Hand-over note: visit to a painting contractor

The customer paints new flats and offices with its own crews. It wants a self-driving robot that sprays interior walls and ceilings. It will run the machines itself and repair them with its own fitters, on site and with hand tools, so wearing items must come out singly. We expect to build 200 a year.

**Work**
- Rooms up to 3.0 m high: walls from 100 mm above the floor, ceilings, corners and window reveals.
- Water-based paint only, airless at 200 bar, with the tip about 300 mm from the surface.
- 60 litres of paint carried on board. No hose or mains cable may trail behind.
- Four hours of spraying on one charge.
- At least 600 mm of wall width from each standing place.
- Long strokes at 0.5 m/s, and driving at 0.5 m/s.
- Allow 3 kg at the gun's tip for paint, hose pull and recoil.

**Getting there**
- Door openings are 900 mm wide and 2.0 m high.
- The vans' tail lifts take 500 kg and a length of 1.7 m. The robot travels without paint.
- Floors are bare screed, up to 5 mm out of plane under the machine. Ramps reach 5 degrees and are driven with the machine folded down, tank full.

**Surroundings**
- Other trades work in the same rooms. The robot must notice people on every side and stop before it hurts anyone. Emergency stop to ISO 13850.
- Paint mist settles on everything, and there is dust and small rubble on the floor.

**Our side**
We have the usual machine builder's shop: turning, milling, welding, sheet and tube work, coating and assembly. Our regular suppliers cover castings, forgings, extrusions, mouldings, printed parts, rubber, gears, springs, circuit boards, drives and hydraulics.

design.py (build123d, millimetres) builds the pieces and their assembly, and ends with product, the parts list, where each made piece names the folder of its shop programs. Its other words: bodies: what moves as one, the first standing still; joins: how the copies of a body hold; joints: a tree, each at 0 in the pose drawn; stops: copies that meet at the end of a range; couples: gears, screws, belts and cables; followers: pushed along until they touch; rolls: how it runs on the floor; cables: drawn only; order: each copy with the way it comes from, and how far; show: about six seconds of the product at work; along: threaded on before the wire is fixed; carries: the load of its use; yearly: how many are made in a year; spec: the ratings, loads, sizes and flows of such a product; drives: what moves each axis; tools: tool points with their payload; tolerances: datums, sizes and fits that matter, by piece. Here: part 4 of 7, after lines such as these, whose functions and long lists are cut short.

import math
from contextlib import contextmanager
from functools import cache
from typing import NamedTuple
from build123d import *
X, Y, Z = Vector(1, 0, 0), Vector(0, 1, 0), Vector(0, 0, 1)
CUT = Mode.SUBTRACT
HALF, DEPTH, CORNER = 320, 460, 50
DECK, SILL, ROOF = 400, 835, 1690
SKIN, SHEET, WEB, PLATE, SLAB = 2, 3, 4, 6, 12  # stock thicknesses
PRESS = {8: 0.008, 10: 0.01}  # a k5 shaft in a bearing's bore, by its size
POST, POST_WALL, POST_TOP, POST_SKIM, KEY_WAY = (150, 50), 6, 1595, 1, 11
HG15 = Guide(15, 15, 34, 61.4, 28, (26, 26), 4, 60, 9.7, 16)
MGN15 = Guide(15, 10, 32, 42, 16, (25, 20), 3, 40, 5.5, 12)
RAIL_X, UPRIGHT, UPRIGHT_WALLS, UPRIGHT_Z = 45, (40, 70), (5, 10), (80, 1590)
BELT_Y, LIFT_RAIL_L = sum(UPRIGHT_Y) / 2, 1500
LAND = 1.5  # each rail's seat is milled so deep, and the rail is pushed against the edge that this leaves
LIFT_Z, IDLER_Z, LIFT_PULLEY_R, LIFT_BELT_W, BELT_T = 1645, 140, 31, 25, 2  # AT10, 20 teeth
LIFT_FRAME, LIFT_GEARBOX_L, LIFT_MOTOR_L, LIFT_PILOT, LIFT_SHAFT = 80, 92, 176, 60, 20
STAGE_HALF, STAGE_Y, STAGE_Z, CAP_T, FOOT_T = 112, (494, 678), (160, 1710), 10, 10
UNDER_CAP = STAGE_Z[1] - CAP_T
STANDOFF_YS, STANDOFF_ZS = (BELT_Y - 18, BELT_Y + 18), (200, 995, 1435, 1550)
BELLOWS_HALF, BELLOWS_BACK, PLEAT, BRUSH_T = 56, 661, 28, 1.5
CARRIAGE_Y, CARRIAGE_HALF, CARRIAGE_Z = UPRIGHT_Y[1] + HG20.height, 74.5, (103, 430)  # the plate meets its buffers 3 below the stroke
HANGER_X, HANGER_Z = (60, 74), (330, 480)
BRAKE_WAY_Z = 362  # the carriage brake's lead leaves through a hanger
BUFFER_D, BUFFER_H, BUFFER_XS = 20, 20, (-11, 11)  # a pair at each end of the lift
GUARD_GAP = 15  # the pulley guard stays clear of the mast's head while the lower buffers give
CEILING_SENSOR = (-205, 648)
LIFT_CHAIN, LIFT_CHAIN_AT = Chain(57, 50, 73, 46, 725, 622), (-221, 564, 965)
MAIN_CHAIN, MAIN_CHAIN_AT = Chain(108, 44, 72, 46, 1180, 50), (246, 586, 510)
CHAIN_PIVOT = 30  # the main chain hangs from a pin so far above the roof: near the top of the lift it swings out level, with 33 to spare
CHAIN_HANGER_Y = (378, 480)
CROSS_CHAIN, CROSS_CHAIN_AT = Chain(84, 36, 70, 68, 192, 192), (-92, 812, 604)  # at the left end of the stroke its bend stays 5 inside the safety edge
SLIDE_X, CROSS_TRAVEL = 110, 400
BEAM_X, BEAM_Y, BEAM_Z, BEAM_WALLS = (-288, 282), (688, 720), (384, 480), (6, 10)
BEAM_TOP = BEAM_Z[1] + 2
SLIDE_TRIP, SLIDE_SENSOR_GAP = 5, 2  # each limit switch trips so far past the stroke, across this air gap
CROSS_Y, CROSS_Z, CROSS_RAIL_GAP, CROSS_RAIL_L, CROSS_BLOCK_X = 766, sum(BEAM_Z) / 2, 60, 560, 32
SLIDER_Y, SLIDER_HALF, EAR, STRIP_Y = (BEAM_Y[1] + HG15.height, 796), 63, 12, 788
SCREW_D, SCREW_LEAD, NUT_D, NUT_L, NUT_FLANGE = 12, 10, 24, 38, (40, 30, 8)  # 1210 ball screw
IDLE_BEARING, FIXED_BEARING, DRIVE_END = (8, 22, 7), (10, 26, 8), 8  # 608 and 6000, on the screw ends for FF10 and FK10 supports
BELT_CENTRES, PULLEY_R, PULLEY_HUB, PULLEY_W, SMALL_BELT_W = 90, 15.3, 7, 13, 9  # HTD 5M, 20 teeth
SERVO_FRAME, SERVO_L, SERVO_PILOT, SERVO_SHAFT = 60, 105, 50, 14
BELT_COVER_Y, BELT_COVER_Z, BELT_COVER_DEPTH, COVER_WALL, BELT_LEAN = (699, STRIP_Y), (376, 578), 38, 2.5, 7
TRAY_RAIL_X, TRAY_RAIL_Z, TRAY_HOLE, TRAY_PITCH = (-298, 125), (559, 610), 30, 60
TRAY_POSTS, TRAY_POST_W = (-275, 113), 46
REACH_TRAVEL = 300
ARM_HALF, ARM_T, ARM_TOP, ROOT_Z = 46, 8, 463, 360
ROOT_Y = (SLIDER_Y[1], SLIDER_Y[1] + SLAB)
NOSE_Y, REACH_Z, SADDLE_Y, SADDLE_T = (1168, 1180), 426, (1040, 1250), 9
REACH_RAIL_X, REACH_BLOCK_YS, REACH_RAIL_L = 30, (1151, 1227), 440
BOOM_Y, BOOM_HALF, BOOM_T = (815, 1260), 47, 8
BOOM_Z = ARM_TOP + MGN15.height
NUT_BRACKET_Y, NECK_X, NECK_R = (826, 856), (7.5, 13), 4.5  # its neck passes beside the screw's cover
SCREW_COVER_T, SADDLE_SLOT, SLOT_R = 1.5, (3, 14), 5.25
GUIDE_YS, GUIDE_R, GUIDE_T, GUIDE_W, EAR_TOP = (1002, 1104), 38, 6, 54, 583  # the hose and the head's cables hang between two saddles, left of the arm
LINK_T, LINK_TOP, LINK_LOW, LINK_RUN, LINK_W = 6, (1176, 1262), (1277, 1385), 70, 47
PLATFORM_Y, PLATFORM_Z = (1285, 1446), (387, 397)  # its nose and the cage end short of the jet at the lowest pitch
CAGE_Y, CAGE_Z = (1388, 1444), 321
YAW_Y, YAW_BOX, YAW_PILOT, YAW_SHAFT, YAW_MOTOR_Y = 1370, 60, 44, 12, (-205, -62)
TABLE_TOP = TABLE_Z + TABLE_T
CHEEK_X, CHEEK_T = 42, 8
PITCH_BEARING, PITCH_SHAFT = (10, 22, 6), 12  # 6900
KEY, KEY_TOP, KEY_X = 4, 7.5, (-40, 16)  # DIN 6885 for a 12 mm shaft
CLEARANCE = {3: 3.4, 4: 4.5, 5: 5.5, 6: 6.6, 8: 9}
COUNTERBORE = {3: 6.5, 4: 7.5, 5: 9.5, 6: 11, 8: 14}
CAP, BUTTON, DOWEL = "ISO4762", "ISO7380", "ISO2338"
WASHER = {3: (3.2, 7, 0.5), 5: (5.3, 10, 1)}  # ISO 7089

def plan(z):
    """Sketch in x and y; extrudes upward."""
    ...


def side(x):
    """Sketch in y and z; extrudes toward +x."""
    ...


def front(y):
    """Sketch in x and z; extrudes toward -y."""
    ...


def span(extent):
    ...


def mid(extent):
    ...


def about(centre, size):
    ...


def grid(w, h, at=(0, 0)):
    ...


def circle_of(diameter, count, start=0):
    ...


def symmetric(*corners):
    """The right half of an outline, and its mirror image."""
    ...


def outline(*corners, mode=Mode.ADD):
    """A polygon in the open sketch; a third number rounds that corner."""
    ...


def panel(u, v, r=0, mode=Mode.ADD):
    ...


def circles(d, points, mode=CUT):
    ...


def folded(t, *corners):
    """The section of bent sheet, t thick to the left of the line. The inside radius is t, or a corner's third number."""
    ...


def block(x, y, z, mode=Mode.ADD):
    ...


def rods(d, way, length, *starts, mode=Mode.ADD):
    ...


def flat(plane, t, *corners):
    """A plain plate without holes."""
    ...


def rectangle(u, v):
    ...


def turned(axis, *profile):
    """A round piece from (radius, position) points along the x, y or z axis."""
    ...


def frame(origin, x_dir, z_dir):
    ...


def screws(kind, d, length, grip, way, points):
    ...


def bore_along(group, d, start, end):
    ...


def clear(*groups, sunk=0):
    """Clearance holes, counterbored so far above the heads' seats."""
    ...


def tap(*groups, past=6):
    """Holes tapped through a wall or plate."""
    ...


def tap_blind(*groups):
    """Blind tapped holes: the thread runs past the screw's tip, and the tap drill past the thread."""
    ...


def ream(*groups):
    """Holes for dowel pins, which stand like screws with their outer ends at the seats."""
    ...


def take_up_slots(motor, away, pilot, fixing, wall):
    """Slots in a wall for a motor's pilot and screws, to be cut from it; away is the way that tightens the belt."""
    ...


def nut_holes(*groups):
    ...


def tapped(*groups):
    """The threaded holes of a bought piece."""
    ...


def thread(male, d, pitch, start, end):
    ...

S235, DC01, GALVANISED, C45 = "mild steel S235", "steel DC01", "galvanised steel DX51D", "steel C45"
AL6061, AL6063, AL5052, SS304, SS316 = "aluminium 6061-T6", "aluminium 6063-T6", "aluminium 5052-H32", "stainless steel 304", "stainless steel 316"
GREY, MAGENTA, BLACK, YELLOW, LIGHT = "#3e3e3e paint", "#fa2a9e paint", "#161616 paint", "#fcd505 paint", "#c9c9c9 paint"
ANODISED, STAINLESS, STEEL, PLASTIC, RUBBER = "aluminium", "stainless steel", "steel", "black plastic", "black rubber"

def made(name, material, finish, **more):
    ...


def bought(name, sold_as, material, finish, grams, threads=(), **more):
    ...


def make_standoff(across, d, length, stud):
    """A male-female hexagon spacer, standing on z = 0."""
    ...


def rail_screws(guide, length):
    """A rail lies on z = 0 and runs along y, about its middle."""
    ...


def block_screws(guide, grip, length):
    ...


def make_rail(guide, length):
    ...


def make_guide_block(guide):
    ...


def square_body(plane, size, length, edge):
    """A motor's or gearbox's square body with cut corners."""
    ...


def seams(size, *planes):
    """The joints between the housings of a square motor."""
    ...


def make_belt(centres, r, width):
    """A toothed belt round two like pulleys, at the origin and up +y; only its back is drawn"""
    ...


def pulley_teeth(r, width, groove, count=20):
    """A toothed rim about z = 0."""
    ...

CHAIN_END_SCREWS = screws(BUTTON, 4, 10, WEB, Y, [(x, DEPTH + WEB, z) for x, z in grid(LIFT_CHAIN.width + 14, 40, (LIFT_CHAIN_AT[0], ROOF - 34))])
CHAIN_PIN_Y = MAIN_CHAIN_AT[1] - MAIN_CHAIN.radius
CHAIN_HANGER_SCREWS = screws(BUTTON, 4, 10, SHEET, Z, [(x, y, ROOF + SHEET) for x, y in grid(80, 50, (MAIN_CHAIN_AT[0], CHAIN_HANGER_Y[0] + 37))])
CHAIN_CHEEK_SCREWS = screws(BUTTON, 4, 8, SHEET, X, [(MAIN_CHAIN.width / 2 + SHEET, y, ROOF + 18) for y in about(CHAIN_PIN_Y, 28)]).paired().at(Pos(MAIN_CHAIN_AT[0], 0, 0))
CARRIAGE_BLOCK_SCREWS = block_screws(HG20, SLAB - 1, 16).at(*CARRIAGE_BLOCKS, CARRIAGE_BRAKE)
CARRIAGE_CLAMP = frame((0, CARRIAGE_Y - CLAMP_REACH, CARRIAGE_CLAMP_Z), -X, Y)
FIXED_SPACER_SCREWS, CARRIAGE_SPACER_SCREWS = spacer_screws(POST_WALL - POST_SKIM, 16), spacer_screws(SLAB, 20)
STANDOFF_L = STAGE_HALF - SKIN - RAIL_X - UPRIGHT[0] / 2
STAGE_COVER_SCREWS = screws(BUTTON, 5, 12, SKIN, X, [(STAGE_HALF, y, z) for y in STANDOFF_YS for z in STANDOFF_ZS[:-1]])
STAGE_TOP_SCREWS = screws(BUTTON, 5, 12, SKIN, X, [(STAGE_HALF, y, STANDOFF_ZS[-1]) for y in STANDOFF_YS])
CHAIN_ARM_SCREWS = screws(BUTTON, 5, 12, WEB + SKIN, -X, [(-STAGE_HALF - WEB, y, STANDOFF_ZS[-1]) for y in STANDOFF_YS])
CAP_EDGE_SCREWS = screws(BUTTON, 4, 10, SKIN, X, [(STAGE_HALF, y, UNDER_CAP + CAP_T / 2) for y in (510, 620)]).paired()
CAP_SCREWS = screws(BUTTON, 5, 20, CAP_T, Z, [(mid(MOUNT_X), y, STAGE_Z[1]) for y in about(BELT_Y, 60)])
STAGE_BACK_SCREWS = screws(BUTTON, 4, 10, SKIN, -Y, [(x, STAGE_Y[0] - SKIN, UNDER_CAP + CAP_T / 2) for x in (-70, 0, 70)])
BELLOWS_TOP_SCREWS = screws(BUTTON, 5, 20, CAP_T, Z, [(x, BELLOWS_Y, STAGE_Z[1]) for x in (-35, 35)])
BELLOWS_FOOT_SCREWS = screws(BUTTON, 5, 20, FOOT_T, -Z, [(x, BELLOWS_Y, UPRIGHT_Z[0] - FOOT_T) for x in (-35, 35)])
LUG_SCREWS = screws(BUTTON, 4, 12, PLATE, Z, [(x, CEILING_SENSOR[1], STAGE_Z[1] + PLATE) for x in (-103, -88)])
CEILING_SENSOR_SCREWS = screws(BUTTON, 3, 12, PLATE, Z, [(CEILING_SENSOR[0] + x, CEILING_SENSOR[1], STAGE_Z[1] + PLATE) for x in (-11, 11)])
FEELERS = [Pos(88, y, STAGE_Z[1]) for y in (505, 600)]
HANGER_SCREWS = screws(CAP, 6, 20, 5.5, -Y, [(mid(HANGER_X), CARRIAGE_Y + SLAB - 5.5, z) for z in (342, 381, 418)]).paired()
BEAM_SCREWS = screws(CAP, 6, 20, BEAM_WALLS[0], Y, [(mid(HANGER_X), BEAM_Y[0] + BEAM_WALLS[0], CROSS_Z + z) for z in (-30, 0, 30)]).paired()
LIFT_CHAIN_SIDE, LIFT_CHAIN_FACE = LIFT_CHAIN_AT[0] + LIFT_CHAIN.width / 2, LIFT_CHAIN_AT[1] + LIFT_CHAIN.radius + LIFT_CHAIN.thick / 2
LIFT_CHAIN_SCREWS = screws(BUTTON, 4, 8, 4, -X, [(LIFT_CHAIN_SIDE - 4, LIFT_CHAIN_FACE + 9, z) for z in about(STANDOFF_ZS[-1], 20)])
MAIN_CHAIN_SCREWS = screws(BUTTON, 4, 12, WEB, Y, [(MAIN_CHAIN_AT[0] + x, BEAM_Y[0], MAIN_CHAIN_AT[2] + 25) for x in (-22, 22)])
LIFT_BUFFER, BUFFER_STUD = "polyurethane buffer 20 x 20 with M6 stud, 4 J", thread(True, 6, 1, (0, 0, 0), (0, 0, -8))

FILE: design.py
@bought("Stage buffer", LIFT_BUFFER, "polyurethane", "#c8a028 plastic", 12, BUFFER_STUD)
@bought("Buffer", LIFT_BUFFER, "polyurethane", "#c8a028 plastic", 12, BUFFER_STUD)
def make_buffer():
    return turned(Axis.Z, (0, -8), (3, -8), (3, 0), (BUFFER_D / 2, 0), (BUFFER_D / 2, BUFFER_H, 2), (0, BUFFER_H))


@bought("Top buffer", "rubber buffer 10 x 26 with M6 stud", "rubber NR", RUBBER, 6, thread(True, 6, 1, (0, 0, 0), (0, 0, -8)))
def make_top_buffer():
    return turned(Axis.Z, (0, -8), (3, -8), (3, 0), (5, 0), (5, 26, 4), (0, 26))


@bought("Cover spacer", "male-female spacer M5 x 45", "stainless steel 304", STAINLESS, 18, thread(True, 5, 0.8, (0, 0, 0), (0, 0, -6)) + thread(False, 5, 0.8, (0, 0, STANDOFF_L), (0, 0, STANDOFF_L - 12)))
def make_cover_spacer():
    return make_standoff(8, 5, STANDOFF_L, 6)


@made("Right stage cover", AL5052, ANODISED)
def make_right_stage_cover():
    with BuildPart() as p:
        with BuildSketch(plan(STAGE_Z[0])):
            folded(SKIN, (STAGE_HALF, STAGE_Y[0]), (STAGE_HALF, STAGE_Y[1]), (HANGER_X[1] + 4, STAGE_Y[1]))
        extrude(amount=span(STAGE_Z))
        clear(STAGE_COVER_SCREWS, STAGE_TOP_SCREWS, CAP_EDGE_SCREWS)
    return p.part


@made("Left stage cover", AL5052, ANODISED)
def make_left_stage_cover():
    right = make_right_stage_cover().mirror(Plane.YZ)
    with BuildPart() as p:
        add(right)
        with BuildSketch(side(-STAGE_HALF)):
            panel(about(BELT_Y, LIFT_FRAME + 6), about(LIFT_Z, LIFT_FRAME + 6), 4)
        extrude(amount=SKIN, mode=CUT)
    return p.part


@made("Stage cap", AL6061, ANODISED)
def make_stage_cap():
    edge, slot = STAGE_HALF - SKIN, (HANGER_X[0] - 3, HANGER_X[1] + 3)
    with BuildPart() as p:
        with BuildSketch(plan(UNDER_CAP)):
            outline(*symmetric((edge, STAGE_Y[0]), (edge, STAGE_Y[1] - SKIN, 3), (slot[1], STAGE_Y[1] - SKIN), (slot[1], CARRIAGE_Y + 8, 3), (slot[0], CARRIAGE_Y + 8, 3), (slot[0], STAGE_Y[1])))
            circles(6, [(place.position.X, place.position.Y) for place in FEELERS])
        extrude(amount=CAP_T)
        clear(CAP_SCREWS, BELLOWS_TOP_SCREWS)
        tap(LUG_SCREWS)
        tap_blind(CAP_EDGE_SCREWS, STAGE_BACK_SCREWS)
    return p.part


@made("Pulley guard", AL5052, ANODISED)
def make_pulley_guard():
    with BuildPart() as p:
        with BuildSketch(front(STAGE_Y[0])):
            panel(about(0, 2 * STAGE_HALF), (POST_TOP + GUARD_GAP, STAGE_Z[1]), 2)
        extrude(amount=SKIN)
        clear(STAGE_BACK_SCREWS)
    return p.part


@made("Sensor lug", AL6061, ANODISED)
def make_sensor_lug():
    with BuildPart() as p:
        with BuildSketch(plan(STAGE_Z[1])):
            panel((CEILING_SENSOR[0] - 20, -80), about(CEILING_SENSOR[1], 32), 4)
            circles(12.5, [CEILING_SENSOR])
        extrude(amount=PLATE)
        clear(LUG_SCREWS, CEILING_SENSOR_SCREWS)
    return p.part


@bought("Ceiling sensor", "ultrasonic distance sensor 24 V", "PBT-GF30", "#d0d0d0 plastic", 25, CEILING_SENSOR_SCREWS.threads())
def make_ceiling_sensor():
    with BuildPart() as p:
        block(about(CEILING_SENSOR[0], 30), about(CEILING_SENSOR[1], 14), (STAGE_Z[1] - 12, STAGE_Z[1]))
        rods(12, Z, 22 + PLATE, (*CEILING_SENSOR, STAGE_Z[1] - 22))
        tapped(CEILING_SENSOR_SCREWS)
    return p.part


@bought("Mast bellows", "pleated way cover 112 wide with end frames", "PVC", "#2a2a2a plastic", 900, BELLOWS_TOP_SCREWS.threads() + BELLOWS_FOOT_SCREWS.threads())
def make_mast_bellows():  # the hangers pass beside it, so that it needn't fold
    low, high, face = UPRIGHT_Z[0], UNDER_CAP, STAGE_Y[1]
    count = int((high - low - 40) // PLEAT)
    start = high - 20 - count * PLEAT
    pleats = [corner for k in range(count) for corner in ((face, start + k * PLEAT + 3), (face - 11, start + k * PLEAT + 9), (face, start + (k + 1) * PLEAT - 9))]
    with BuildPart() as p:
        with BuildSketch(side(-BELLOWS_HALF)):
            outline((BELLOWS_BACK, low), (face, low), *pleats, (face, high), (BELLOWS_BACK, high))
        extrude(amount=2 * BELLOWS_HALF)
        tapped(BELLOWS_TOP_SCREWS, BELLOWS_FOOT_SCREWS)
    return p.part


@bought("Mast brush", "self-adhesive flat strip brush 32 x 1,540", "PA6", PLASTIC, 55, flexible=True)
def make_mast_brush():  # its bristles shut the slot beside the bellows; they are drawn as a sheet, swept aside all along as the hanger sweeps them
    swept = HANGER_X[1] + 2 * BRUSH_T
    with BuildPart() as p:
        with BuildSketch(plan(STAGE_Z[0])):
            folded(BRUSH_T, (swept, BELLOWS_BACK - 4), (swept, STAGE_Y[1], 0.5), (HANGER_X[1] + 14, STAGE_Y[1]))
        extrude(amount=UNDER_CAP - STAGE_Z[0])
    return p.part


@made("Carriage plate", AL6061, ANODISED)
def make_carriage_plate():
    with BuildPart() as p:
        with BuildSketch(front(CARRIAGE_Y + SLAB)):
            panel(about(0, 2 * CARRIAGE_HALF), CARRIAGE_Z, 5)
            panel(about(0, 90), (338, 408), 12, CUT)
        extrude(amount=SLAB)
        rods(CLEARANCE[6], Y, SLAB, (mid(HANGER_X), CARRIAGE_Y, BRAKE_WAY_Z), mode=CUT)
        clear(CARRIAGE_SPACER_SCREWS.at(CARRIAGE_CLAMP))
        clear(CARRIAGE_BLOCK_SCREWS, HANGER_SCREWS, sunk=SLAB)
    return p.part


@made("Hanger", AL6061, ANODISED)
def make_hanger():
    with BuildPart() as p:
        block(HANGER_X, (CARRIAGE_Y + SLAB, BEAM_Y[0]), HANGER_Z)
        rods(CLEARANCE[6], Y, BEAM_Y[0] - CARRIAGE_Y, (mid(HANGER_X), CARRIAGE_Y, BRAKE_WAY_Z), mode=CUT)
        tap_blind(HANGER_SCREWS, BEAM_SCREWS)
    return p.part


# ---------------------------------------------------------------- cable chains
# A chain hangs about the middle of its bend: the fixed run rises at -y, the moving run at +y.
# Each is drawn stiff, as a fixed and a moving part; its links don't roll in motion
def chain_run(chain, y, length):
    """A straight run up from z = 0, with its link joints, sunk pivot pins and the gaps between its lids."""
    count = max(round(length / chain.pitch), 1)
    joints = [length - chain.pitch * k for k in range(1, count)]
    with BuildPart() as p:
        with BuildSketch(), Locations((0, y)):
            Rectangle(chain.width, chain.thick)
            Rectangle(chain.width - 12, chain.thick - 12, mode=CUT)
        extrude(amount=length)
        chain_links(chain, [Pos(0, y, z) for z in joints])
    return p.part


def chain_links(chain, joints):
    """At each joint: the notches and seams between the side plates, the gap between two lids, the lids' catches, and the sunk pivot pins."""
    if not joints:
        return
    faces = [joint * Pos(0, s * chain.thick / 2, 0) for joint in joints for s in (-1, 1)]
    flanks = [joint * Pos(s * chain.width / 2, 0, 0) for joint in joints for s in (-1, 1)]
    with Locations(*faces):
        Box(chain.width, 6, 6, rotation=(45, 0, 0), mode=CUT)
    with Locations(*(face * Pos(0, 0, 5) for face in faces)):
        Box(chain.width - 14, 10, 14, mode=CUT)
    with Locations(*(face * Pos(x, 0, -12) for face in faces for x in about(0, chain.width - 20))):
        Box(5, 6, 8, mode=CUT)
    with Locations(*flanks):
        Box(2, chain.thick + 2, 1.5, mode=CUT)
    with Locations(*(flank * Pos(0, 0, -12) for flank in flanks)):
        Cylinder(5.5, 9, rotation=(0, 90, 0), mode=CUT)


def chain_loop(chain):
    """The fixed run and the bend."""
    count = round(math.pi * chain.radius / chain.pitch)
    run = chain_run(chain, -chain.radius, chain.fixed)
    with BuildPart() as p:
        for inset, mode in ((0, Mode.ADD), (6, CUT)):
            with BuildSketch(side(inset - chain.width / 2)):
                Circle(chain.radius + chain.thick / 2 - inset)
                Circle(chain.radius - chain.thick / 2 + inset, mode=CUT)
                panel(about(0, 4 * chain.radius), (0, 2 * chain.radius), mode=CUT)
            extrude(amount=chain.width - 2 * inset, mode=mode)
        add(run)
        chain_links(chain, [Rot(180 + 180 * k / count, 0, 0) * Pos(0, chain.radius, 0) for k in range(count)])
    return p.part


NARROW_CHAIN, WIDE_CHAIN = "cable chain 38 x 45, bend radius 73, with end brackets and strain relief", "cable chain 32 x 96, bend radius 72, with pivoting end brackets and strain relief"


@bought("Lift chain", NARROW_CHAIN, "PA6", PLASTIC, 1100)
def make_lift_chain():
    """The fixed run and the bend; the end bracket's foot lies on the cabinet's front wall, with a screw at each corner."""
    x, y, _ = LIFT_CHAIN_AT
    loop = Pos(LIFT_CHAIN_AT) * chain_loop(LIFT_CHAIN)
    with BuildPart() as p:
        add(loop)
        block(about(x, LIFT_CHAIN.width + 28), (DEPTH, DEPTH + CHAIN_END_SCREWS.grip), (ROOF - 62, ROOF - 6))
        block(about(x, LIFT_CHAIN.width), (DEPTH, y - LIFT_CHAIN.radius - LIFT_CHAIN.thick / 2 + 5), (ROOF - 30, ROOF - 6))
        clear(CHAIN_END_SCREWS)
    return p.part


@bought("Lift chain moving run", NARROW_CHAIN, "PA6", PLASTIC, 700)
def make_lift_chain_moving_run():
    x, y, z = LIFT_CHAIN_AT
    run = Pos(LIFT_CHAIN_AT) * chain_run(LIFT_CHAIN, LIFT_CHAIN.radius, LIFT_CHAIN.moving)
    with BuildPart() as p:
        add(run)
        rods(4, X, LIFT_CHAIN.width, *((x - LIFT_CHAIN.width / 2, *hole) for hole in grid(LIFT_CHAIN.thick - 18, 12, (y + LIFT_CHAIN.radius, z + LIFT_CHAIN.moving - 14))), mode=CUT)  # the end bracket's spare holes
        block((LIFT_CHAIN_SIDE - LIFT_CHAIN_SCREWS.grip, LIFT_CHAIN_SIDE), (LIFT_CHAIN_FACE - 4, LIFT_CHAIN_FACE + 16), about(STANDOFF_ZS[-1], 36))
        clear(LIFT_CHAIN_SCREWS)
    return p.part


@bought("Main chain", WIDE_CHAIN, "PA6", "#2c2c2c plastic", 2300, CHAIN_CHEEK_SCREWS.threads())
def make_main_chain():
    """The fixed run and the bend; the first link hangs on pins in two side plates with brass inserts."""
    loop, (rear, fore), pin = Pos(MAIN_CHAIN_AT) * chain_loop(MAIN_CHAIN), about(CHAIN_PIN_Y, MAIN_CHAIN.thick), ROOF + CHAIN_PIVOT
    with BuildPart() as p:
        add(loop)
        for sign in (-1, 1):
            wall = MAIN_CHAIN_AT[0] + sign * (MAIN_CHAIN.width / 2 - 6)
            with BuildSketch(side(wall)):
                outline((rear, ROOF), (fore, ROOF), (fore, pin + 20, 18), (rear, pin + 20, 18))
            extrude(amount=6 * sign)
            with BuildSketch(side(wall)):
                panel((rear + 7, fore - 7), (ROOF - 30, pin + 14), 12)
            extrude(amount=-4 * sign)
        tapped(CHAIN_CHEEK_SCREWS)
    return p.part


@made("Chain hanger", S235, BLACK)
def make_chain_hanger():  # a steel channel on the roof, whose cheeks reach forward to the main chain's pins
    x, (rear, fore), low, top = about(MAIN_CHAIN_AT[0], MAIN_CHAIN.width + 2 * SHEET), about(CHAIN_PIN_Y, MAIN_CHAIN.thick), ROOF + 20, ROOF + CHAIN_PIVOT + 20
    with BuildPart() as p:
        with BuildSketch(front(CHAIN_HANGER_Y[1])):
            folded(SHEET, (x[0], low), (x[0], ROOF), (x[1], ROOF), (x[1], low))
        extrude(amount=span(CHAIN_HANGER_Y))
        for face in (x[0], x[1] - SHEET):
            with BuildSketch(side(face)):
                outline((DEPTH - 20, low), (DEPTH - 20, ROOF + 3 * SHEET), (fore, ROOF + 3 * SHEET, 4), (fore, top, 18), (rear - 8, top, 18))
            extrude(amount=SHEET)
        clear(CHAIN_HANGER_SCREWS, CHAIN_CHEEK_SCREWS)
    return p.part


@bought("Main chain moving end", WIDE_CHAIN, "PA6", "#2c2c2c plastic", 120, MAIN_CHAIN_SCREWS.threads())
def make_main_chain_moving_end():
    x, y, z = MAIN_CHAIN_AT
    run = Pos(x, y, z) * chain_run(MAIN_CHAIN, MAIN_CHAIN.radius, MAIN_CHAIN.moving)
    with BuildPart() as p:
        add(run)
        block(about(x, 64), (y + MAIN_CHAIN.radius + MAIN_CHAIN.thick / 2, BEAM_Y[0] - WEB), (z + 12, z + 38))
        tapped(MAIN_CHAIN_SCREWS)
    return p.part


@made("Chain arm", S235, BLACK)
def make_chain_arm():
    with BuildPart() as p:
        with BuildSketch(plan(STANDOFF_ZS[-1] - 20)):
            folded(WEB, (-STAGE_HALF, STANDOFF_YS[0] - 10), (-STAGE_HALF, 618), (LIFT_CHAIN_SIDE + WEB, 618), (LIFT_CHAIN_SIDE + WEB, LIFT_CHAIN_FACE + 16))
        extrude(amount=40)
        clear(CHAIN_ARM_SCREWS)
        tap(LIFT_CHAIN_SCREWS)
    return p.part


# ================================================================ parts that both slides share
SERVO = "servo motor 48 V 200 W 0.64 N m with absolute encoder"
SERVO_SCREWS = screws(CAP, 5, 20, SLAB + WASHER[5][2], Z, [(x, y, SLAB + WASHER[5][2]) for x, y in circle_of(70, 4, 45)])
KEEPER_SCREWS = screws(BUTTON, 4, 8, SKIN, -Z, [(x, 0, -SKIN) for x in (-18, 18)])
FLOAT = 1  # the idle bearing's room to slide, taken up by a wave washer
SERVO_PLUG = Vector(SERVO_FRAME / 2 + 10, 0, 16 - SERVO_L)
NUT_SCREWS = screws(CAP, 4, 16, NUT_FLANGE[2], -Z, [(x, y, -NUT_FLANGE[2]) for x, y in grid(28, 16)])
PULLEY_Z, HUB_D, LOCK_NUT_Z, FLAT = SLAB + 4, 26, (FIXED_BEARING[2] + 2, FIXED_BEARING[2] + 7), DRIVE_END / 2 - 0.5
BELT_Z = PULLEY_HUB + PULLEY_W / 2


@bought("Slide motor", SERVO, "aluminium", "#202020 paint", 950, SERVO_SCREWS.threads())
def make_slide_motor():
    with BuildPart() as p:
        add(square_body(plan(-SERVO_L), SERVO_FRAME, SERVO_L, 6))
        seams(SERVO_FRAME, plan(12 - SERVO_L))
        add(square_body(plan(-12), SERVO_FRAME, 12, 1))
        rods(SERVO_PILOT - 0.04, Z, 3, (0, 0, 0))
        block((0, SERVO_PLUG.X), about(0, 20), about(SERVO_PLUG.Z, 20))
        rods(SERVO_SHAFT, -Z, 83, (0, 0, 3), mode=CUT)
        tapped(SERVO_SCREWS)
    return p.part


@bought("Slide motor shaft", SERVO, "steel", STEEL, 150)
def make_slide_motor_shaft():
    end = PULLEY_Z + PULLEY_HUB + PULLEY_W
    with BuildPart() as p:
        rods(SERVO_SHAFT, Z, end + 80, (0, 0, -80))
        block((SERVO_SHAFT / 2 - 1, SERVO_SHAFT), about(0, SERVO_SHAFT), (PULLEY_Z - 1, end), CUT)  # flat for the set screw
    return p.part


def small_pulley(bore):
    """Hub from z = 0, then the teeth between two flanges; a set screw stands along +x."""
    with BuildPart() as p:
        with Locations((0, 0, BELT_Z)):
            add(pulley_teeth(PULLEY_R, PULLEY_W - 2, 3))
        rods(2 * PULLEY_R + 5, Z, 1, (0, 0, PULLEY_HUB), (0, 0, PULLEY_HUB + PULLEY_W - 1))
        rods(HUB_D, Z, PULLEY_HUB, (0, 0, 0))
        rods(bore, Z, PULLEY_HUB + PULLEY_W, (0, 0, 0), mode=CUT)
        rods(4, X, HUB_D, (0, 0, PULLEY_HUB / 2), mode=CUT)
        if bore == PITCH_SHAFT:
            block((0, KEY_TOP + 0.3), about(0, KEY), (0, PULLEY_HUB + PULLEY_W), CUT)
    return p.part


def pulley_piece(bore):
    profile, key, inside = ("GT3 5M", " with keyway", KEY_TOP + 0.3) if bore == PITCH_SHAFT else ("HTD 5M", "", bore / 2)
    return bought(f"Pulley {bore}", f"toothed pulley {profile}, 20 teeth, bore {bore}{key}", "aluminium", ANODISED, 35, thread(False, 4, 0.7, (HUB_D / 2, 0, PULLEY_HUB / 2), (inside, 0, PULLEY_HUB / 2)))


@pulley_piece(8)
def make_pulley_8():
    return small_pulley(8)


@pulley_piece(12)
def make_pulley_12():
    return small_pulley(12)


@pulley_piece(14)
def make_pulley_14():
    return small_pulley(14)


@bought("Slide belt", "toothed belt HTD 280-5M-9", "rubber CR", RUBBER, 10)
def make_slide_belt():
    return make_belt(BELT_CENTRES, PULLEY_R, SMALL_BELT_W)


def ball_screw(length):
    """Its shoulders lie at z = 0 and z = length, and the drive end's flat looks along +x; the ball track isn't drawn"""
    tight, journal, end = (IDLE_BEARING[0] + PRESS[IDLE_BEARING[0]]) / 2, FIXED_BEARING[0] / 2, length + PULLEY_Z + PULLEY_HUB + PULLEY_W
    step = length + LOCK_NUT_Z[1] + 0.5
    with BuildPart() as p:
        add(turned(Axis.Z, (0, -IDLE_BEARING[2]), (tight, -IDLE_BEARING[2]), (tight, 0), (SCREW_D / 2, 0), (SCREW_D / 2, length), (journal, length), (journal, step), (DRIVE_END / 2, step), (DRIVE_END / 2, end), (0, end)))
        block((FLAT, DRIVE_END), about(0, DRIVE_END), (length + PULLEY_Z, end), CUT)
    return p.part


def lock_thread(length):
    return thread(True, FIXED_BEARING[0], 1, (0, 0, length + LOCK_NUT_Z[1] + 0.5), (0, 0, length + FIXED_BEARING[2]))


CROSS_SCREW, REACH_SCREW = (f"stainless ball screw 1210 x {length} with flanged nut, ends machined with M10x1 and a flat" for length in (570, 360))
REACH_SCREW_L = NOSE_Y[0] - ROOT_Y[1]


@bought("Cross screw", CROSS_SCREW, "stainless steel 420", STAINLESS, 490, lock_thread(span(BEAM_X)))
def make_cross_screw():
    return ball_screw(span(BEAM_X))


@bought("Reach screw", REACH_SCREW, "stainless steel 420", STAINLESS, 320, lock_thread(REACH_SCREW_L))
def make_reach_screw():
    return ball_screw(REACH_SCREW_L)


@bought("Cross nut", CROSS_SCREW, "stainless steel 420", STAINLESS, 130)
@bought("Reach nut", REACH_SCREW, "stainless steel 420", STAINLESS, 130)
def make_ball_nut():
    with BuildPart() as p:
        with BuildSketch(plan(-NUT_FLANGE[2])):
            Circle(NUT_FLANGE[0] / 2)
            Rectangle(*NUT_FLANGE[:2], mode=Mode.INTERSECT)
        extrude(amount=NUT_FLANGE[2])
        rods(NUT_D, Z, NUT_L - NUT_FLANGE[2], (0, 0, 0))
        rods(SCREW_D, Z, NUT_L, (0, 0, -NUT_FLANGE[2]), mode=CUT)
        clear(NUT_SCREWS)
    return p.part


@made("Bearing keeper", SS304, STAINLESS)
def make_bearing_keeper():
    with BuildPart() as p:
        with BuildSketch():
            RectangleRounded(48, 32, 8)
            Circle(FIXED_BEARING[1] / 2 - 1.5, mode=CUT)
        extrude(amount=-SKIN)
        clear(KEEPER_SCREWS)
    return p.part


@bought("Bearing sleeve", "spacer ring 10 x 14 x 2", "steel", STEEL, 1)
def make_bearing_sleeve():  # the lock nut clamps it and the inner ring against the screw's shoulder
    return turned(Axis.Z, *rectangle((FIXED_BEARING[0] / 2 + 0.05, 7), (FIXED_BEARING[2], LOCK_NUT_Z[0])))


@bought("Wave washer", "wave washer for a 608 bearing, 2.5 free", "spring steel", STEEL, 0.4)
def make_wave_washer():  # drawn as a plain ring at its fitted height
    return turned(Axis.Z, *rectangle((8, IDLE_BEARING[1] / 2 - 0.2), (IDLE_BEARING[2], IDLE_BEARING[2] + FLOAT)))

def idle_seat(place):
    bearing_seat(place, (*IDLE_BEARING[:2], IDLE_BEARING[2] + FLOAT), SLAB)


def fixed_seat(place):
    bearing_seat(place, FIXED_BEARING, SLAB)
    tap(KEEPER_SCREWS.at(place))


def bearing_seat(place, size, wall):
    """A seat from z = 0 into the wall, with a lead-in and a shoulder behind the outer ring."""
    r = size[1] / 2
    with Locations(place):
        add(turned(Axis.Z, (0, 0), (r + 0.4, 0), (r, 0.4), (r, size[2]), (r - 1.5, size[2]), (r - 1.5, wall), (0, wall)), mode=CUT)


def motor_seat(place, driven):
    add(take_up_slots(place, (place.position - driven.position).normalized(), SERVO_PILOT, SERVO_SCREWS, SLAB), mode=CUT)


# ================================================================ cross slide
CROSS_RAILS = [frame((mid(BEAM_X), BEAM_Y[1], z), Z, Y) for z in about(CROSS_Z, CROSS_RAIL_GAP)]
CROSS_BLOCKS = [frame((x, BEAM_Y[1], z), Z, Y) for z in about(CROSS_Z, CROSS_RAIL_GAP) for x in (-CROSS_BLOCK_X, CROSS_BLOCK_X)]
CROSS_RAIL_SCREWS = rail_screws(HG15, CROSS_RAIL_L).at(*CROSS_RAILS)
BEAM_LAND = about(CROSS_Z, CROSS_RAIL_GAP - HG15.rail_w)
SLIDER_SCREWS = block_screws(HG15, 21, 25).at(*CROSS_BLOCKS)
CROSS_NUT = frame((-SLIDER_HALF, CROSS_Y, CROSS_Z), Z, X)
CROSS_SEATS = frame((BEAM_X[0], CROSS_Y, CROSS_Z), Z, -X), frame((BEAM_X[1], CROSS_Y, CROSS_Z), Z, X)
CROSS_BELT = CROSS_SEATS[1] * Rot(0, 0, BELT_LEAN - 90)
CROSS_MOTOR = frame((CROSS_BELT * Pos(0, BELT_CENTRES, 0)).position, Z, X)
BEAM_ENDS = grid(18, span(BEAM_Z) - BEAM_WALLS[1], (mid(BEAM_Y), CROSS_Z))
LEFT_END_SCREWS = screws(CAP, 5, 20, SLAB, -X, [(BEAM_X[0] - SLAB, y, z) for y, z in BEAM_ENDS])
RIGHT_END_SCREWS = screws(CAP, 5, 16, SLAB - 5.5, X, [(BEAM_X[1] + SLAB - 5.5, y, z) for y, z in BEAM_ENDS])
LEFT_END_DOWELS, RIGHT_END_DOWELS = (screws(DOWEL, 4, 20, SLAB, X * sign, [(x + sign * SLAB, mid(BEAM_Y), z) for z in about(CROSS_Z, span(BEAM_Z) - BEAM_WALLS[1])]) for x, sign in zip(BEAM_X, (-1, 1)))
TOP_COVER_SCREWS = screws(BUTTON, 4, 10, SKIN, Z, [(mid(BEAM_X) + x, mid(BEAM_Y), BEAM_TOP + SKIN) for x in (-160, 0, 160)])
SLIDE_SENSORS = [Pos(sign * (CROSS_TRAVEL / 2 + ARM_HALF + ARM_T + SLIDE_TRIP), 0, 0) for sign in (1, -1)]
SLIDE_SENSOR_SCREWS = screws(BUTTON, 4, 14, PLATE, -Z, [(0, y, BEAM_Z[0] - PLATE) for y in about(mid(BEAM_Y), 12)])
STRIP_SCREWS = screws(BUTTON, 4, 10, SKIN, Y, [(x, STRIP_Y + SKIN, z) for x in (BEAM_X[0] - SLAB / 2, BEAM_X[1] + SLAB / 2) for z in about(CROSS_Z, 46)])
BELT_COVER_SCREWS = screws(CAP, 4, 40, BELT_COVER_DEPTH - 5, X, [(BEAM_X[1] + SLAB + BELT_COVER_DEPTH - 5, y, z) for y, z in ((707, CROSS_Z), (707, 570), (780, 570), (780, 384))])
POST_SCREWS = screws(BUTTON, 5, 10, WEB, -Y, [(x, BEAM_Y[0] - WEB, z) for x in TRAY_POSTS for z in about(CROSS_Z, 44)])
CHAIN_PLATE_SCREWS = screws(BUTTON, 5, 10, WEB, -Y, [(x, BEAM_Y[0] - WEB, z) for x, z in grid(40, 44, (MAIN_CHAIN_AT[0] - 6, CROSS_Z))])
TRAY_RAIL_SCREWS = screws(BUTTON, 4, 8, SHEET, Y, [(x, BEAM_Y[0] + SHEET, z) for x in TRAY_POSTS for z in (579, 600)])
CROSS_CHAIN_PLACE = Pos(CROSS_CHAIN_AT) * Rot(0, 90, 0)
CROSS_CHAIN_END = CROSS_CHAIN_AT[0] + CROSS_CHAIN.moving
CROSS_CHAIN_LUG_Y = CROSS_CHAIN_AT[1] - CROSS_CHAIN.radius + CROSS_CHAIN.thick / 2 + 10
CROSS_CHAIN_SCREWS = screws(BUTTON, 4, 10, 4, Z, [(x, CROSS_CHAIN_LUG_Y, TRAY_RAIL_Z[0] + SHEET + 4) for x in (55, 85)])
ROOT_SCREWS = screws(CAP, 6, 25, SLAB, Y, [(x, ROOT_Y[1], z) for x, z in grid(2 * CROSS_BLOCK_X, span(BEAM_Z) - EAR, (0, CROSS_Z))])
CROSS_GUIDE = "profile rail HGR15 x 560 with two HGH15CA blocks"


def beam_blank():
    with BuildPart() as p:
        with BuildSketch(side(BEAM_X[0])):
            panel((BEAM_Y[0], BEAM_Y[1] + LAND), (BEAM_Z[0], BEAM_TOP), 0.5)
            panel(about(mid(BEAM_Y), span(BEAM_Y) - 2 * BEAM_WALLS[0]), about(CROSS_Z, span(BEAM_Z) - 2 * BEAM_WALLS[1]), 2, CUT)
        extrude(amount=span(BEAM_X))
    return p.part


@made("Cross beam", AL6063, ANODISED)
def make_cross_beam():
    with BuildPart() as p:
        add(beam_blank())
        for seat in zip(BEAM_LAND, (BEAM_Z[0], BEAM_TOP)):
            block(BEAM_X, (BEAM_Y[1], BEAM_Y[1] + LAND), seat, CUT)
        clear(BEAM_SCREWS)
        bore_along(BEAM_SCREWS, COUNTERBORE[BEAM_SCREWS.d], -span(BEAM_Y), 0)  # access for the key
        tap(CROSS_RAIL_SCREWS, POST_SCREWS, CHAIN_PLATE_SCREWS, past=2)
        tap(TOP_COVER_SCREWS, SLIDE_SENSOR_SCREWS.at(*SLIDE_SENSORS))
        tap_blind(LEFT_END_SCREWS, RIGHT_END_SCREWS)
        ream(LEFT_END_DOWELS, RIGHT_END_DOWELS)
    return p.part


@made("Slide top cover", AL5052, ANODISED)
def make_slide_top_cover():  # it keeps the falling mist off the screw and the rails
    with BuildPart() as p:
        with BuildSketch(plan(BEAM_TOP)):
            panel(about(mid(BEAM_X), span(BEAM_X) - 1), (BEAM_Y[0] + 0.5, SLIDER_Y[1] - 2), 2)
        extrude(amount=SKIN)
        clear(TOP_COVER_SCREWS)
    return p.part


@bought("Slide sensor", "inductive limit switch 24 V, 4 mm range on any metal, on a cranked bracket", "zinc", BLACK, 45)
def make_slide_sensor():  # it sees the arm's side just past the end of the stroke
    under, nose = BEAM_Z[0] - SLIDE_SENSOR_SCREWS.grip, ROOT_Y[0] - SLIDE_SENSOR_GAP
    with BuildPart() as p:
        with BuildSketch(side(-9)):
            outline((BEAM_Y[0] + 4, BEAM_Z[0]), (BEAM_Y[0] + 4, under), (nose - 28, under), (nose - 28, ROOT_Z + 1), (nose, ROOT_Z + 1), (nose, under + SHEET), (BEAM_Y[1] - 4, under + SHEET), (BEAM_Y[1] - 4, BEAM_Z[0]))
        extrude(amount=18)
        clear(SLIDE_SENSOR_SCREWS)
    return p.part


@bought("Cross rail", CROSS_GUIDE, "steel", STEEL, 810)
def make_cross_rail():
    return make_rail(HG15, CROSS_RAIL_L)


@bought("Cross block", CROSS_GUIDE, "steel", STEEL, 180, block_screws(HG15, 0, 5).threads())
def make_cross_block():
    return make_guide_block(HG15)


@made("Slider", AL6061, ANODISED)
def make_slider():
    with BuildPart() as p:
        block(about(0, 2 * SLIDER_HALF), SLIDER_Y, BEAM_Z)
        block(about(0, 2 * SLIDER_HALF), (STRIP_Y - 2, SLIDER_Y[1]), (BEAM_Z[0] + EAR, BEAM_Z[1] - EAR), CUT)
        rods(NUT_D + 0.2, X, 2 * SLIDER_HALF, CROSS_NUT.position, mode=CUT)
        clear(SLIDER_SCREWS, sunk=span(SLIDER_Y))
        tap_blind(NUT_SCREWS.at(CROSS_NUT), ROOT_SCREWS)
    return p.part


@made("Left end plate", AL6061, "#f0f0f0 paint")
def make_left_end_plate():
    with BuildPart() as p:
        with BuildSketch(side(BEAM_X[0] - SLAB)):
            outline((BEAM_Y[0], BEAM_Z[0]), (STRIP_Y - 40, BEAM_Z[0]), (STRIP_Y - 40, BEAM_Z[0] + 12, 6), (STRIP_Y, BEAM_Z[0] + 12), (STRIP_Y, BEAM_Z[1]), (BEAM_Y[0], BEAM_Z[1]))
        extrude(amount=SLAB)
        idle_seat(CROSS_SEATS[0])
        clear(LEFT_END_SCREWS)
        ream(LEFT_END_DOWELS)
        tap_blind(STRIP_SCREWS)
    return p.part


@made("Right end plate", AL6061, ANODISED)
def make_right_end_plate():
    with BuildPart() as p:
        with BuildSketch(side(BEAM_X[1])):
            panel((BEAM_Y[0], STRIP_Y), BELT_COVER_Z, 3)
        extrude(amount=SLAB)
        fixed_seat(CROSS_SEATS[1])
        motor_seat(CROSS_MOTOR, CROSS_SEATS[1])
        clear(RIGHT_END_SCREWS, sunk=SLAB)
        ream(RIGHT_END_DOWELS)
        tap(BELT_COVER_SCREWS)
        tap_blind(STRIP_SCREWS)
    return p.part


@made("Cross belt cover", "PA12", "#d6d6d6 paint")
def make_cross_belt_cover():
    x, wall = BEAM_X[1] + SLAB, COVER_WALL
    with BuildPart() as p:
        with BuildSketch(side(x)):
            panel(BELT_COVER_Y, BELT_COVER_Z, 3)
        extrude(amount=BELT_COVER_DEPTH)
        chamfer(p.faces().sort_by(Axis.X)[-1].edges(), 1)
        block((x, x + BELT_COVER_DEPTH - wall), about(mid(BELT_COVER_Y), span(BELT_COVER_Y) - 2 * wall), about(mid(BELT_COVER_Z), span(BELT_COVER_Z) - 2 * wall), CUT)
        rods(13, X, BELT_COVER_DEPTH - 1, *((x, seat.position.Y, seat.position.Z) for seat in BELT_COVER_SCREWS.seats))
        clear(BELT_COVER_SCREWS, sunk=6)
    return p.part


@made("Cover strip", AL5052, ANODISED)
def make_cover_strip():
    with BuildPart() as p:
        add(flat(front(STRIP_Y + SKIN), SKIN, *rectangle((BEAM_X[0] - SLAB, BEAM_X[1] + SLAB), (BEAM_Z[0] + EAR + 3, BEAM_Z[1] - EAR - 3))))
        clear(STRIP_SCREWS)
    return p.part


def tray_post(at, sign):
    """An angle whose flange stands at its outer edge, away from the mast and the lift chain."""
    y, outer = BEAM_Y[0], at + sign * TRAY_POST_W / 2
    with BuildPart() as p:
        with BuildSketch(plan(BEAM_Z[0] + 10)):
            folded(WEB, *[(outer, y - 24), (outer, y), (outer - sign * TRAY_POST_W, y)][::sign])
        extrude(amount=TRAY_RAIL_Z[1] - BEAM_Z[0] - 10)
        rods(20, -Y, WEB, *((at - sign * 6, y, z) for z in (497, 533)), mode=CUT)
        clear(POST_SCREWS)
        tap(TRAY_RAIL_SCREWS)
    return p.part


@made("Tray post", AL5052, ANODISED)
def make_tray_post():
    return tray_post(TRAY_POSTS[1], 1)


@made("Left tray post", AL5052, ANODISED)
def make_left_tray_post():
    return tray_post(TRAY_POSTS[0], -1)


@made("Chain plate", AL5052, ANODISED)
def make_chain_plate():
    with BuildPart() as p:
        with BuildSketch(front(BEAM_Y[0])):
            panel((MAIN_CHAIN_AT[0] - 38, BEAM_X[1] - 2), (BEAM_Z[0] + 10, MAIN_CHAIN_AT[2] + 40), 4)
            circles(28, [(MAIN_CHAIN_AT[0] - 2, 500)])
        extrude(amount=WEB)
        clear(CHAIN_PLATE_SCREWS, MAIN_CHAIN_SCREWS)
    return p.part


@made("Chain tray", AL5052, ANODISED)
def make_chain_tray():
    x, z, lip, bend = TRAY_RAIL_X, TRAY_RAIL_Z, CROSS_CHAIN_LUG_Y + 10, CROSS_CHAIN.radius + 8
    far, (near, reach) = CROSS_CHAIN_AT[0] - (SLIDE_X + CROSS_TRAVEL / 2) / 2 - bend, about(CROSS_CHAIN_AT[1], 2 * bend)
    with BuildPart() as p:
        with BuildSketch(side(x[0])):
            folded(SHEET, (BEAM_Y[0], z[1]), (BEAM_Y[0], z[0]), (lip, z[0]))
        extrude(amount=span(x))
        with BuildSketch(plan(z[0])):
            outline((x[0], near), (x[0], lip), (40, lip), (40, reach, 10), (far, reach, bend), (far, near + 30, 20))  # it bears the bend over the whole stroke
        extrude(amount=SHEET)
        rods(TRAY_HOLE, Y, SHEET, *((TRAY_POSTS[0] + 40 + TRAY_PITCH * k, BEAM_Y[0], z[1] - 20) for k in range(6)), mode=CUT)
        clear(TRAY_RAIL_SCREWS)
        nut_holes(CROSS_CHAIN_SCREWS)
    return p.part


FLAT_CHAIN = "cable chain 24 x 72, bend radius 70, with end brackets and strain relief"


@bought("Cross chain", FLAT_CHAIN, "PA6", "#303030 plastic", 740)
def make_cross_chain():  # drawn stiff: its links don't roll while its end bracket moves
    runs = [CROSS_CHAIN_PLACE * part for part in (chain_loop(CROSS_CHAIN), chain_run(CROSS_CHAIN, CROSS_CHAIN.radius, CROSS_CHAIN.moving))]
    with BuildPart() as p:
        add(runs)
        for x, y, z in (seat.position for seat in CROSS_CHAIN_SCREWS.seats):
            block(about(x, 18), about(y - 4, 24), (z - CROSS_CHAIN_SCREWS.grip, z))
        clear(CROSS_CHAIN_SCREWS)
    return p.part


# ================================================================ arm
ARM_OUT = ARM_HALF + ARM_T
ARM_SIDE_SCREWS = screws(BUTTON, 6, 20, ARM_T, X, [(ARM_OUT, mid(ROOT_Y), z) for z in (370, 404, 429, 454)]).paired()
SADDLE_SIDE_SCREWS = screws(BUTTON, 4, 16, ARM_T, X, [(ARM_OUT, y, ARM_TOP - SADDLE_T / 2) for y in (1048, 1077, 1130, 1151)]).paired()
NOSE_SCREWS = screws(CAP, 4, 16, SLAB - 4.5, Y, [(ARM_HALF + ARM_T / 2, NOSE_Y[1] - 4.5, z) for z in (424, 440)]).paired()
NOSE_DOWELS = screws(DOWEL, 3, 20, SLAB, Y, [(ARM_HALF + ARM_T / 2, NOSE_Y[1], mid([seat.position.Z for seat in NOSE_SCREWS.seats]))]).paired()
REACH_SEATS = frame((0, ROOT_Y[1], REACH_Z), X, -Y), frame((0, NOSE_Y[0], REACH_Z), -Z, Y)
REACH_MOTOR = frame((BELT_CENTRES, NOSE_Y[0], REACH_Z), -Z, Y)  # its plug points down, clear of all that the boom carries past
REACH_BELT = frame((0, NOSE_Y[0], REACH_Z), Z, Y)
SCREW_COVER_SCREWS = screws(BUTTON, 3, 8, SCREW_COVER_T, Z, [(mid((ARM_HALF, ARM_OUT)), y, ARM_TOP + SCREW_COVER_T) for y in (835, 951, 1035)])
REACH_NUT = frame((0, NUT_BRACKET_Y[0], REACH_Z), X, Y)
REACH_COVER_DEPTH, NOSE_HALF = 28, 35
REACH_STOP = NUT_BRACKET_Y[1] + REACH_TRAVEL + 2
SLOT_END = REACH_STOP + 10
REACH_COVER_SCREWS = screws(CAP, 4, 35, REACH_COVER_DEPTH, Y, [(x, NOSE_Y[1] + REACH_COVER_DEPTH, REACH_Z) for x in (26, 38)])
REACH_RAILS = [frame((x, mid(BOOM_Y), BOOM_Z), X, -Z) for x in (-REACH_RAIL_X, REACH_RAIL_X)]
REACH_BLOCKS = [frame((x, y, BOOM_Z), X, -Z) for x in (-REACH_RAIL_X, REACH_RAIL_X) for y in REACH_BLOCK_YS]
REACH_RAIL_SCREWS = rail_screws(MGN15, REACH_RAIL_L).at(*REACH_RAILS)
REACH_BLOCK_SCREWS = block_screws(MGN15, SADDLE_T, 12).at(*REACH_BLOCKS)
NUT_BRACKET_SCREWS = screws(BUTTON, 5, 20, BOOM_T, Z, [(0, y, BOOM_Z + BOOM_T) for y in about(mid(NUT_BRACKET_Y), 16)])
LINK_TOP_SCREWS = screws(BUTTON, 4, 12, LINK_T, X, [(BOOM_HALF + LINK_T, y, BOOM_Z + BOOM_T / 2) for y in (1186, 1218, 1250)]).paired()
LINK_LOW_SCREWS = screws(BUTTON, 4, 12, LINK_T, X, [(BOOM_HALF + LINK_T, y, mid(PLATFORM_Z)) for y in (1296, 1320, 1344)]).paired()
CAGE_SCREWS = screws(BUTTON, 4, 10, SHEET, X, [(BOOM_HALF + SHEET, y, mid(PLATFORM_Z)) for y in about(mid(CAGE_Y), 38)]).paired()
DRIVER_Y = CROSS_CHAIN_AT[1] + CROSS_CHAIN.radius + CROSS_CHAIN.thick / 2 + 4
DRIVER_SCREWS = screws(BUTTON, 5, 20, SLAB, -X, [(-ARM_OUT - SLAB, DRIVER_Y + 13, z) for z in (428, 450)])
CHAIN_BRACKET_SCREWS = screws(BUTTON, 4, 12, 4, X, [(4 - ARM_OUT, DRIVER_Y + 15, z) for z in about(CROSS_CHAIN_AT[2] - 4, 24)])
GUIDE_SCREWS = screws(BUTTON, 4, 14, GUIDE_T, Z, [(7, y, GUIDE_T) for y in about(0, GUIDE_W + 20)])
DRIVER_GUIDE, BOOM_GUIDE = Pos(-ARM_OUT - SLAB / 2 - 7, GUIDE_YS[0], EAR_TOP), Pos(-BOOM_HALF, GUIDE_YS[1], BOOM_Z + BOOM_T)
YAW = Pos(0, YAW_Y, 0)
YAW_BOX_SCREWS = screws(CAP, 4, 12, 5.5, Z, [(x, y, PLATFORM_Z[0] + 5.5) for x, y in circle_of(64, 4, 45)])
RING_SCREWS = screws(CAP, 3, 16, 8.5, Z, [(x, y, PLATFORM_Z[1] + 8.5) for x, y in circle_of(57, 6)])
YAW_STOP_R, YAW_STOP_ANGLE = 41, math.radians(106)  # the turntable's stop screw meets these heads 3 degrees past the range
YAW_STOPS = screws(CAP, 6, 10, 0, Z, [(YAW_STOP_R * math.sin(YAW_STOP_ANGLE), YAW_STOP_R * math.cos(YAW_STOP_ANGLE), PLATFORM_Z[1])]).paired()
TABLE_STOP = screws(CAP, 8, 25, 0, Z, [(0, YAW_STOP_R, TABLE_TOP)])
EYE_SCREWS = screws(BUTTON, 3, 16, CHEEK_T, -Z, [(0, y, -CHEEK_T) for y in (-14, 14)])
CAGE_EYE = Pos(0, CAGE_Y[1] - 20, CAGE_Z + SHEET)
CAGE_EYE_SCREWS = screws(BUTTON, 3, 8, SHEET, -Z, [(0, y, -SHEET) for y in (-14, 14)])
REACH_GUIDE = "profile rail MGN15 x 440 with two MGN15C blocks"


@made("Arm root", AL6061, ANODISED)
def make_arm_root():
    with BuildPart() as p:
        block(about(0, 2 * ARM_HALF), ROOT_Y, (ROOT_Z, BEAM_Z[1]))
        idle_seat(REACH_SEATS[0])
        clear(ROOT_SCREWS)
        tap_blind(ARM_SIDE_SCREWS)
    return p.part


@made("Arm side", AL6061, ANODISED)
def make_arm_side():
    low = REACH_Z - 10
    with BuildPart() as p:
        with BuildSketch(side(ARM_HALF)):
            outline((ROOT_Y[0], ROOT_Z), (ROOT_Y[1] + 12, ROOT_Z, 6), (905, low, 30), (NOSE_Y[0], low), (NOSE_Y[0], ARM_TOP), (ROOT_Y[0], ARM_TOP))
            outline((820, 382, 5), (872, 418, 5), (820, 446, 5), mode=CUT)
            circles(20, [(930 + 42 * k, mid((low, ARM_TOP))) for k in range(5)])
        extrude(amount=ARM_T)
        clear(ARM_SIDE_SCREWS, SADDLE_SIDE_SCREWS)
        tap(DRIVER_SCREWS.mirrored())
        tap_blind(NOSE_SCREWS, SCREW_COVER_SCREWS)
        ream(NOSE_DOWELS)
    return p.part


@made("Arm nose", AL6061, ANODISED)
def make_arm_nose():
    top, far, (low, high) = ARM_TOP - SADDLE_T - 1, BELT_CENTRES + NOSE_HALF, about(REACH_Z, 2 * NOSE_HALF)
    with BuildPart() as p:
        with BuildSketch(front(NOSE_Y[1])):
            outline((-ARM_OUT - 2, REACH_Z - 24, 3), (ARM_HALF, REACH_Z - 24, 6), (ARM_OUT + 2, low, 6), (far, low, 4), (far, high, 4), (ARM_OUT + 2, high, 1), (ARM_OUT + 2, top, 5.5), (-ARM_OUT - 2, top))
        extrude(amount=SLAB)
        fixed_seat(REACH_SEATS[1])
        motor_seat(REACH_MOTOR, REACH_SEATS[1])
        clear(NOSE_SCREWS, sunk=SLAB)
        ream(NOSE_DOWELS)
        tap(REACH_COVER_SCREWS)
    return p.part


@made("Reach belt cover", "PA12", "#303030 paint")
def make_reach_belt_cover():
    with BuildPart() as p:
        for inset, mode in ((0, Mode.ADD), (COVER_WALL, CUT)):
            with BuildSketch(front(NOSE_Y[1])), Locations((BELT_CENTRES / 2, REACH_Z)):
                SlotCenterToCenter(BELT_CENTRES, 45 - 2 * inset)
                with Locations((BELT_CENTRES / 2, 0)):
                    RectangleRounded(2 * (NOSE_HALF - inset), 2 * (NOSE_HALF - inset), 6 - inset)
            extrude(amount=inset - REACH_COVER_DEPTH, mode=mode)
        rods(10, -Y, REACH_COVER_DEPTH, *(seat.position for seat in REACH_COVER_SCREWS.seats))
        clear(REACH_COVER_SCREWS)
    return p.part


@made("Saddle", AL6061, ANODISED)
def make_saddle():
    with BuildPart() as p:
        with BuildSketch(plan(ARM_TOP - SADDLE_T)):
            panel(about(0, 2 * ARM_HALF), SADDLE_Y, 3)
            panel(SADDLE_SLOT, (SADDLE_Y[0] - 10, SLOT_END), SLOT_R, CUT)
        extrude(amount=SADDLE_T)
        clear(REACH_BLOCK_SCREWS)
        tap_blind(SADDLE_SIDE_SCREWS)
    return p.part


@bought("Reach buffer", "round-ended rubber pad 11 x 10 x 9", "rubber NR", RUBBER, 1)
def make_reach_buffer():  # the nut bracket meets it 2 past the stroke, with the rails still 10 clear of the blocks' ends
    left, right = SADDLE_SLOT
    return flat(plan(ARM_TOP - SADDLE_T), SADDLE_T, (left, REACH_STOP), (right, REACH_STOP), (right, SLOT_END, SLOT_R), (left, SLOT_END, SLOT_R))


@made("Screw cover", AL5052, ANODISED)
def make_screw_cover():  # it roofs the screw where the boom leaves it bare
    with BuildPart() as p:
        with BuildSketch(plan(ARM_TOP)):
            panel((-ARM_OUT, NECK_X[0] - 1), (ROOT_Y[1] + 2, REACH_BLOCK_YS[0] - 26), 2)
        extrude(amount=SCREW_COVER_T)
        clear(SCREW_COVER_SCREWS.mirrored())
    return p.part


@bought("Reach rail", REACH_GUIDE, "steel", STEEL, 460)
def make_reach_rail():
    return make_rail(MGN15, REACH_RAIL_L)


@bought("Reach block", REACH_GUIDE, "steel", STEEL, 59, block_screws(MGN15, 0, 4).threads())
def make_reach_block():
    return make_guide_block(MGN15)


@made("Boom", AL6061, ANODISED)
def make_boom():
    with BuildPart() as p:
        with BuildSketch(plan(BOOM_Z)):
            panel(about(0, 2 * BOOM_HALF), BOOM_Y, 3)
        extrude(amount=BOOM_T)
        clear(NUT_BRACKET_SCREWS)
        tap(REACH_RAIL_SCREWS, GUIDE_SCREWS.at(BOOM_GUIDE))
        tap_blind(LINK_TOP_SCREWS)
    return p.part


@made("Hose guide", "PA12", "#b4b4b4 paint")
def make_hose_guide():  # a saddle that holds the bend's radius; hose and cables are tied into it, so that nothing slides
    centre, tail, rim = GUIDE_T - GUIDE_R, 30, 12
    with BuildPart() as p:
        for y, wide, rise in ((GUIDE_W / 2, GUIDE_W, 0), (GUIDE_W / 2 + SHEET, SHEET, rim), (-GUIDE_W / 2, SHEET, rim)):  # the floor, and its two rims
            with BuildSketch(front(y)):
                outline((tail, 0), (tail, GUIDE_T + rise, GUIDE_T - 1), (-GUIDE_R - rise, GUIDE_T + rise, GUIDE_R + rise), (-GUIDE_R - rise, centre - 10, GUIDE_T - 1), (centre, centre - 10), (centre, 0, -centre))
                if rise:
                    panel(about(tail / 2 + 3, 6), (GUIDE_T + 3, GUIDE_T + 6), 1, CUT)  # for a cable tie
            extrude(amount=wide)
        with BuildSketch():
            panel((0, 14), about(0, GUIDE_W + 32), 3)
        extrude(amount=GUIDE_T)
        clear(GUIDE_SCREWS)
    return p.part


@made("Nut bracket", AL6061, ANODISED)
def make_nut_bracket():
    half, (low, high), head = 21, about(REACH_Z, 34), BOOM_Z - 12
    with BuildPart() as p:
        with BuildSketch(front(NUT_BRACKET_Y[1])):
            outline((-half, high, 3), (-half, low, 3), (half, low, 3), (half, high, 3), (NECK_X[1], high, NECK_R), (NECK_X[1], BOOM_Z),
                    (-10, BOOM_Z), (-10, head), (NECK_X[0], head, NECK_R), (NECK_X[0], high, NECK_R))
            circles(NUT_D + 0.2, [(0, REACH_Z)])
        extrude(amount=span(NUT_BRACKET_Y))
        tap_blind(NUT_SCREWS.at(REACH_NUT))
        tap(NUT_BRACKET_SCREWS)
    return p.part


@made("Link plate", AL6061, ANODISED)
def make_link_plate():
    """Two slanted links between an upper and a lower strap, cut as one."""
    top, under, over, bottom = BOOM_Z + BOOM_T, ARM_TOP + 3, PLATFORM_Z[1] + 5, PLATFORM_Z[0] - 4
    nose, toe = LINK_TOP[1], LINK_TOP[1] + LINK_RUN
    with BuildPart() as p:
        with BuildSketch(side(BOOM_HALF)):
            outline((LINK_TOP[0], top, 3), (LINK_TOP[0], under, 3), (nose - LINK_W, under, 3), (toe - LINK_W - 3, over, 3), (LINK_LOW[0], bottom, 5), (LINK_LOW[1], bottom, 8), (LINK_LOW[1], over, 8), (toe, over, 3), (nose, under, 3), (nose, top, 3))
            with Locations((mid((nose, toe)) - LINK_W / 2, mid((under, over)))):
                SlotOverall(92, 8, rotation=-math.degrees(math.atan2(under - over, LINK_RUN)), mode=CUT)
            circles(7, [(LINK_TOP[0] + 10 + 16 * k, under + 8) for k in range(4)])
        extrude(amount=LINK_T)
        clear(LINK_TOP_SCREWS, LINK_LOW_SCREWS)
    return p.part


@made("Platform", AL6061, ANODISED)
def make_platform():
    with BuildPart() as p:
        with BuildSketch(plan(PLATFORM_Z[0])):
            panel(about(0, 2 * BOOM_HALF), PLATFORM_Y, 3)
            circles(YAW_PILOT, [(0, YAW_Y)])
        extrude(amount=span(PLATFORM_Z))
        clear(YAW_BOX_SCREWS.at(YAW), sunk=span(PLATFORM_Z))
        tap(RING_SCREWS.at(YAW), YAW_STOPS.at(YAW))
        tap_blind(LINK_LOW_SCREWS, CAGE_SCREWS)
    return p.part


@made("Sensor cage", AL5052, ANODISED)
def make_sensor_cage():
    half = BOOM_HALF + SHEET
    with BuildPart() as p:
        with BuildSketch(front(CAGE_Y[1])):
            folded(SHEET, (-half, PLATFORM_Z[1]), (-half, CAGE_Z), (half, CAGE_Z), (half, PLATFORM_Z[1]))
        extrude(amount=span(CAGE_Y))
        with BuildSketch(side(-half)):
            panel((CAGE_Y[0] + 7, CAGE_Y[1] - 7), (CAGE_Z + 18, PLATFORM_Z[0] - 10), 3)
        extrude(amount=2 * half, mode=CUT)
        clear(CAGE_SCREWS, CAGE_EYE_SCREWS.at(CAGE_EYE))
    return p.part


@bought("Rangefinder", "laser rangefinder 24 V, 2 m", "zinc", BLACK, 60, EYE_SCREWS.threads())
def make_rangefinder():
    with BuildPart() as p:
        with BuildSketch():
            RectangleRounded(20, 44, 3)
        extrude(amount=28)
        rods(14, Y, 8, (0, 20, 16))
        tapped(EYE_SCREWS)
    return p.part


@made("Chain driver", AL6061, ANODISED)
def make_chain_driver():  # its ear carries the rear hose guide
    fore, tip, low, top = DRIVER_Y + 26, GUIDE_YS[0] + GUIDE_W / 2 + 18, REACH_Z - 8, CROSS_CHAIN_AT[2] + 20
    with BuildPart() as p:
        with BuildSketch(side(-ARM_OUT - SLAB)):
            outline((DRIVER_Y, low, 4), (fore, low, 4), (fore, EAR_TOP - 20, 8), (tip, EAR_TOP - 20, 4), (tip, EAR_TOP, 2), (fore, EAR_TOP, 6), (fore, top, 4), (DRIVER_Y, top, 4))
        extrude(amount=SLAB)
        clear(DRIVER_SCREWS)
        tap(CHAIN_BRACKET_SCREWS)
        tap_blind(GUIDE_SCREWS.at(DRIVER_GUIDE))
    return p.part
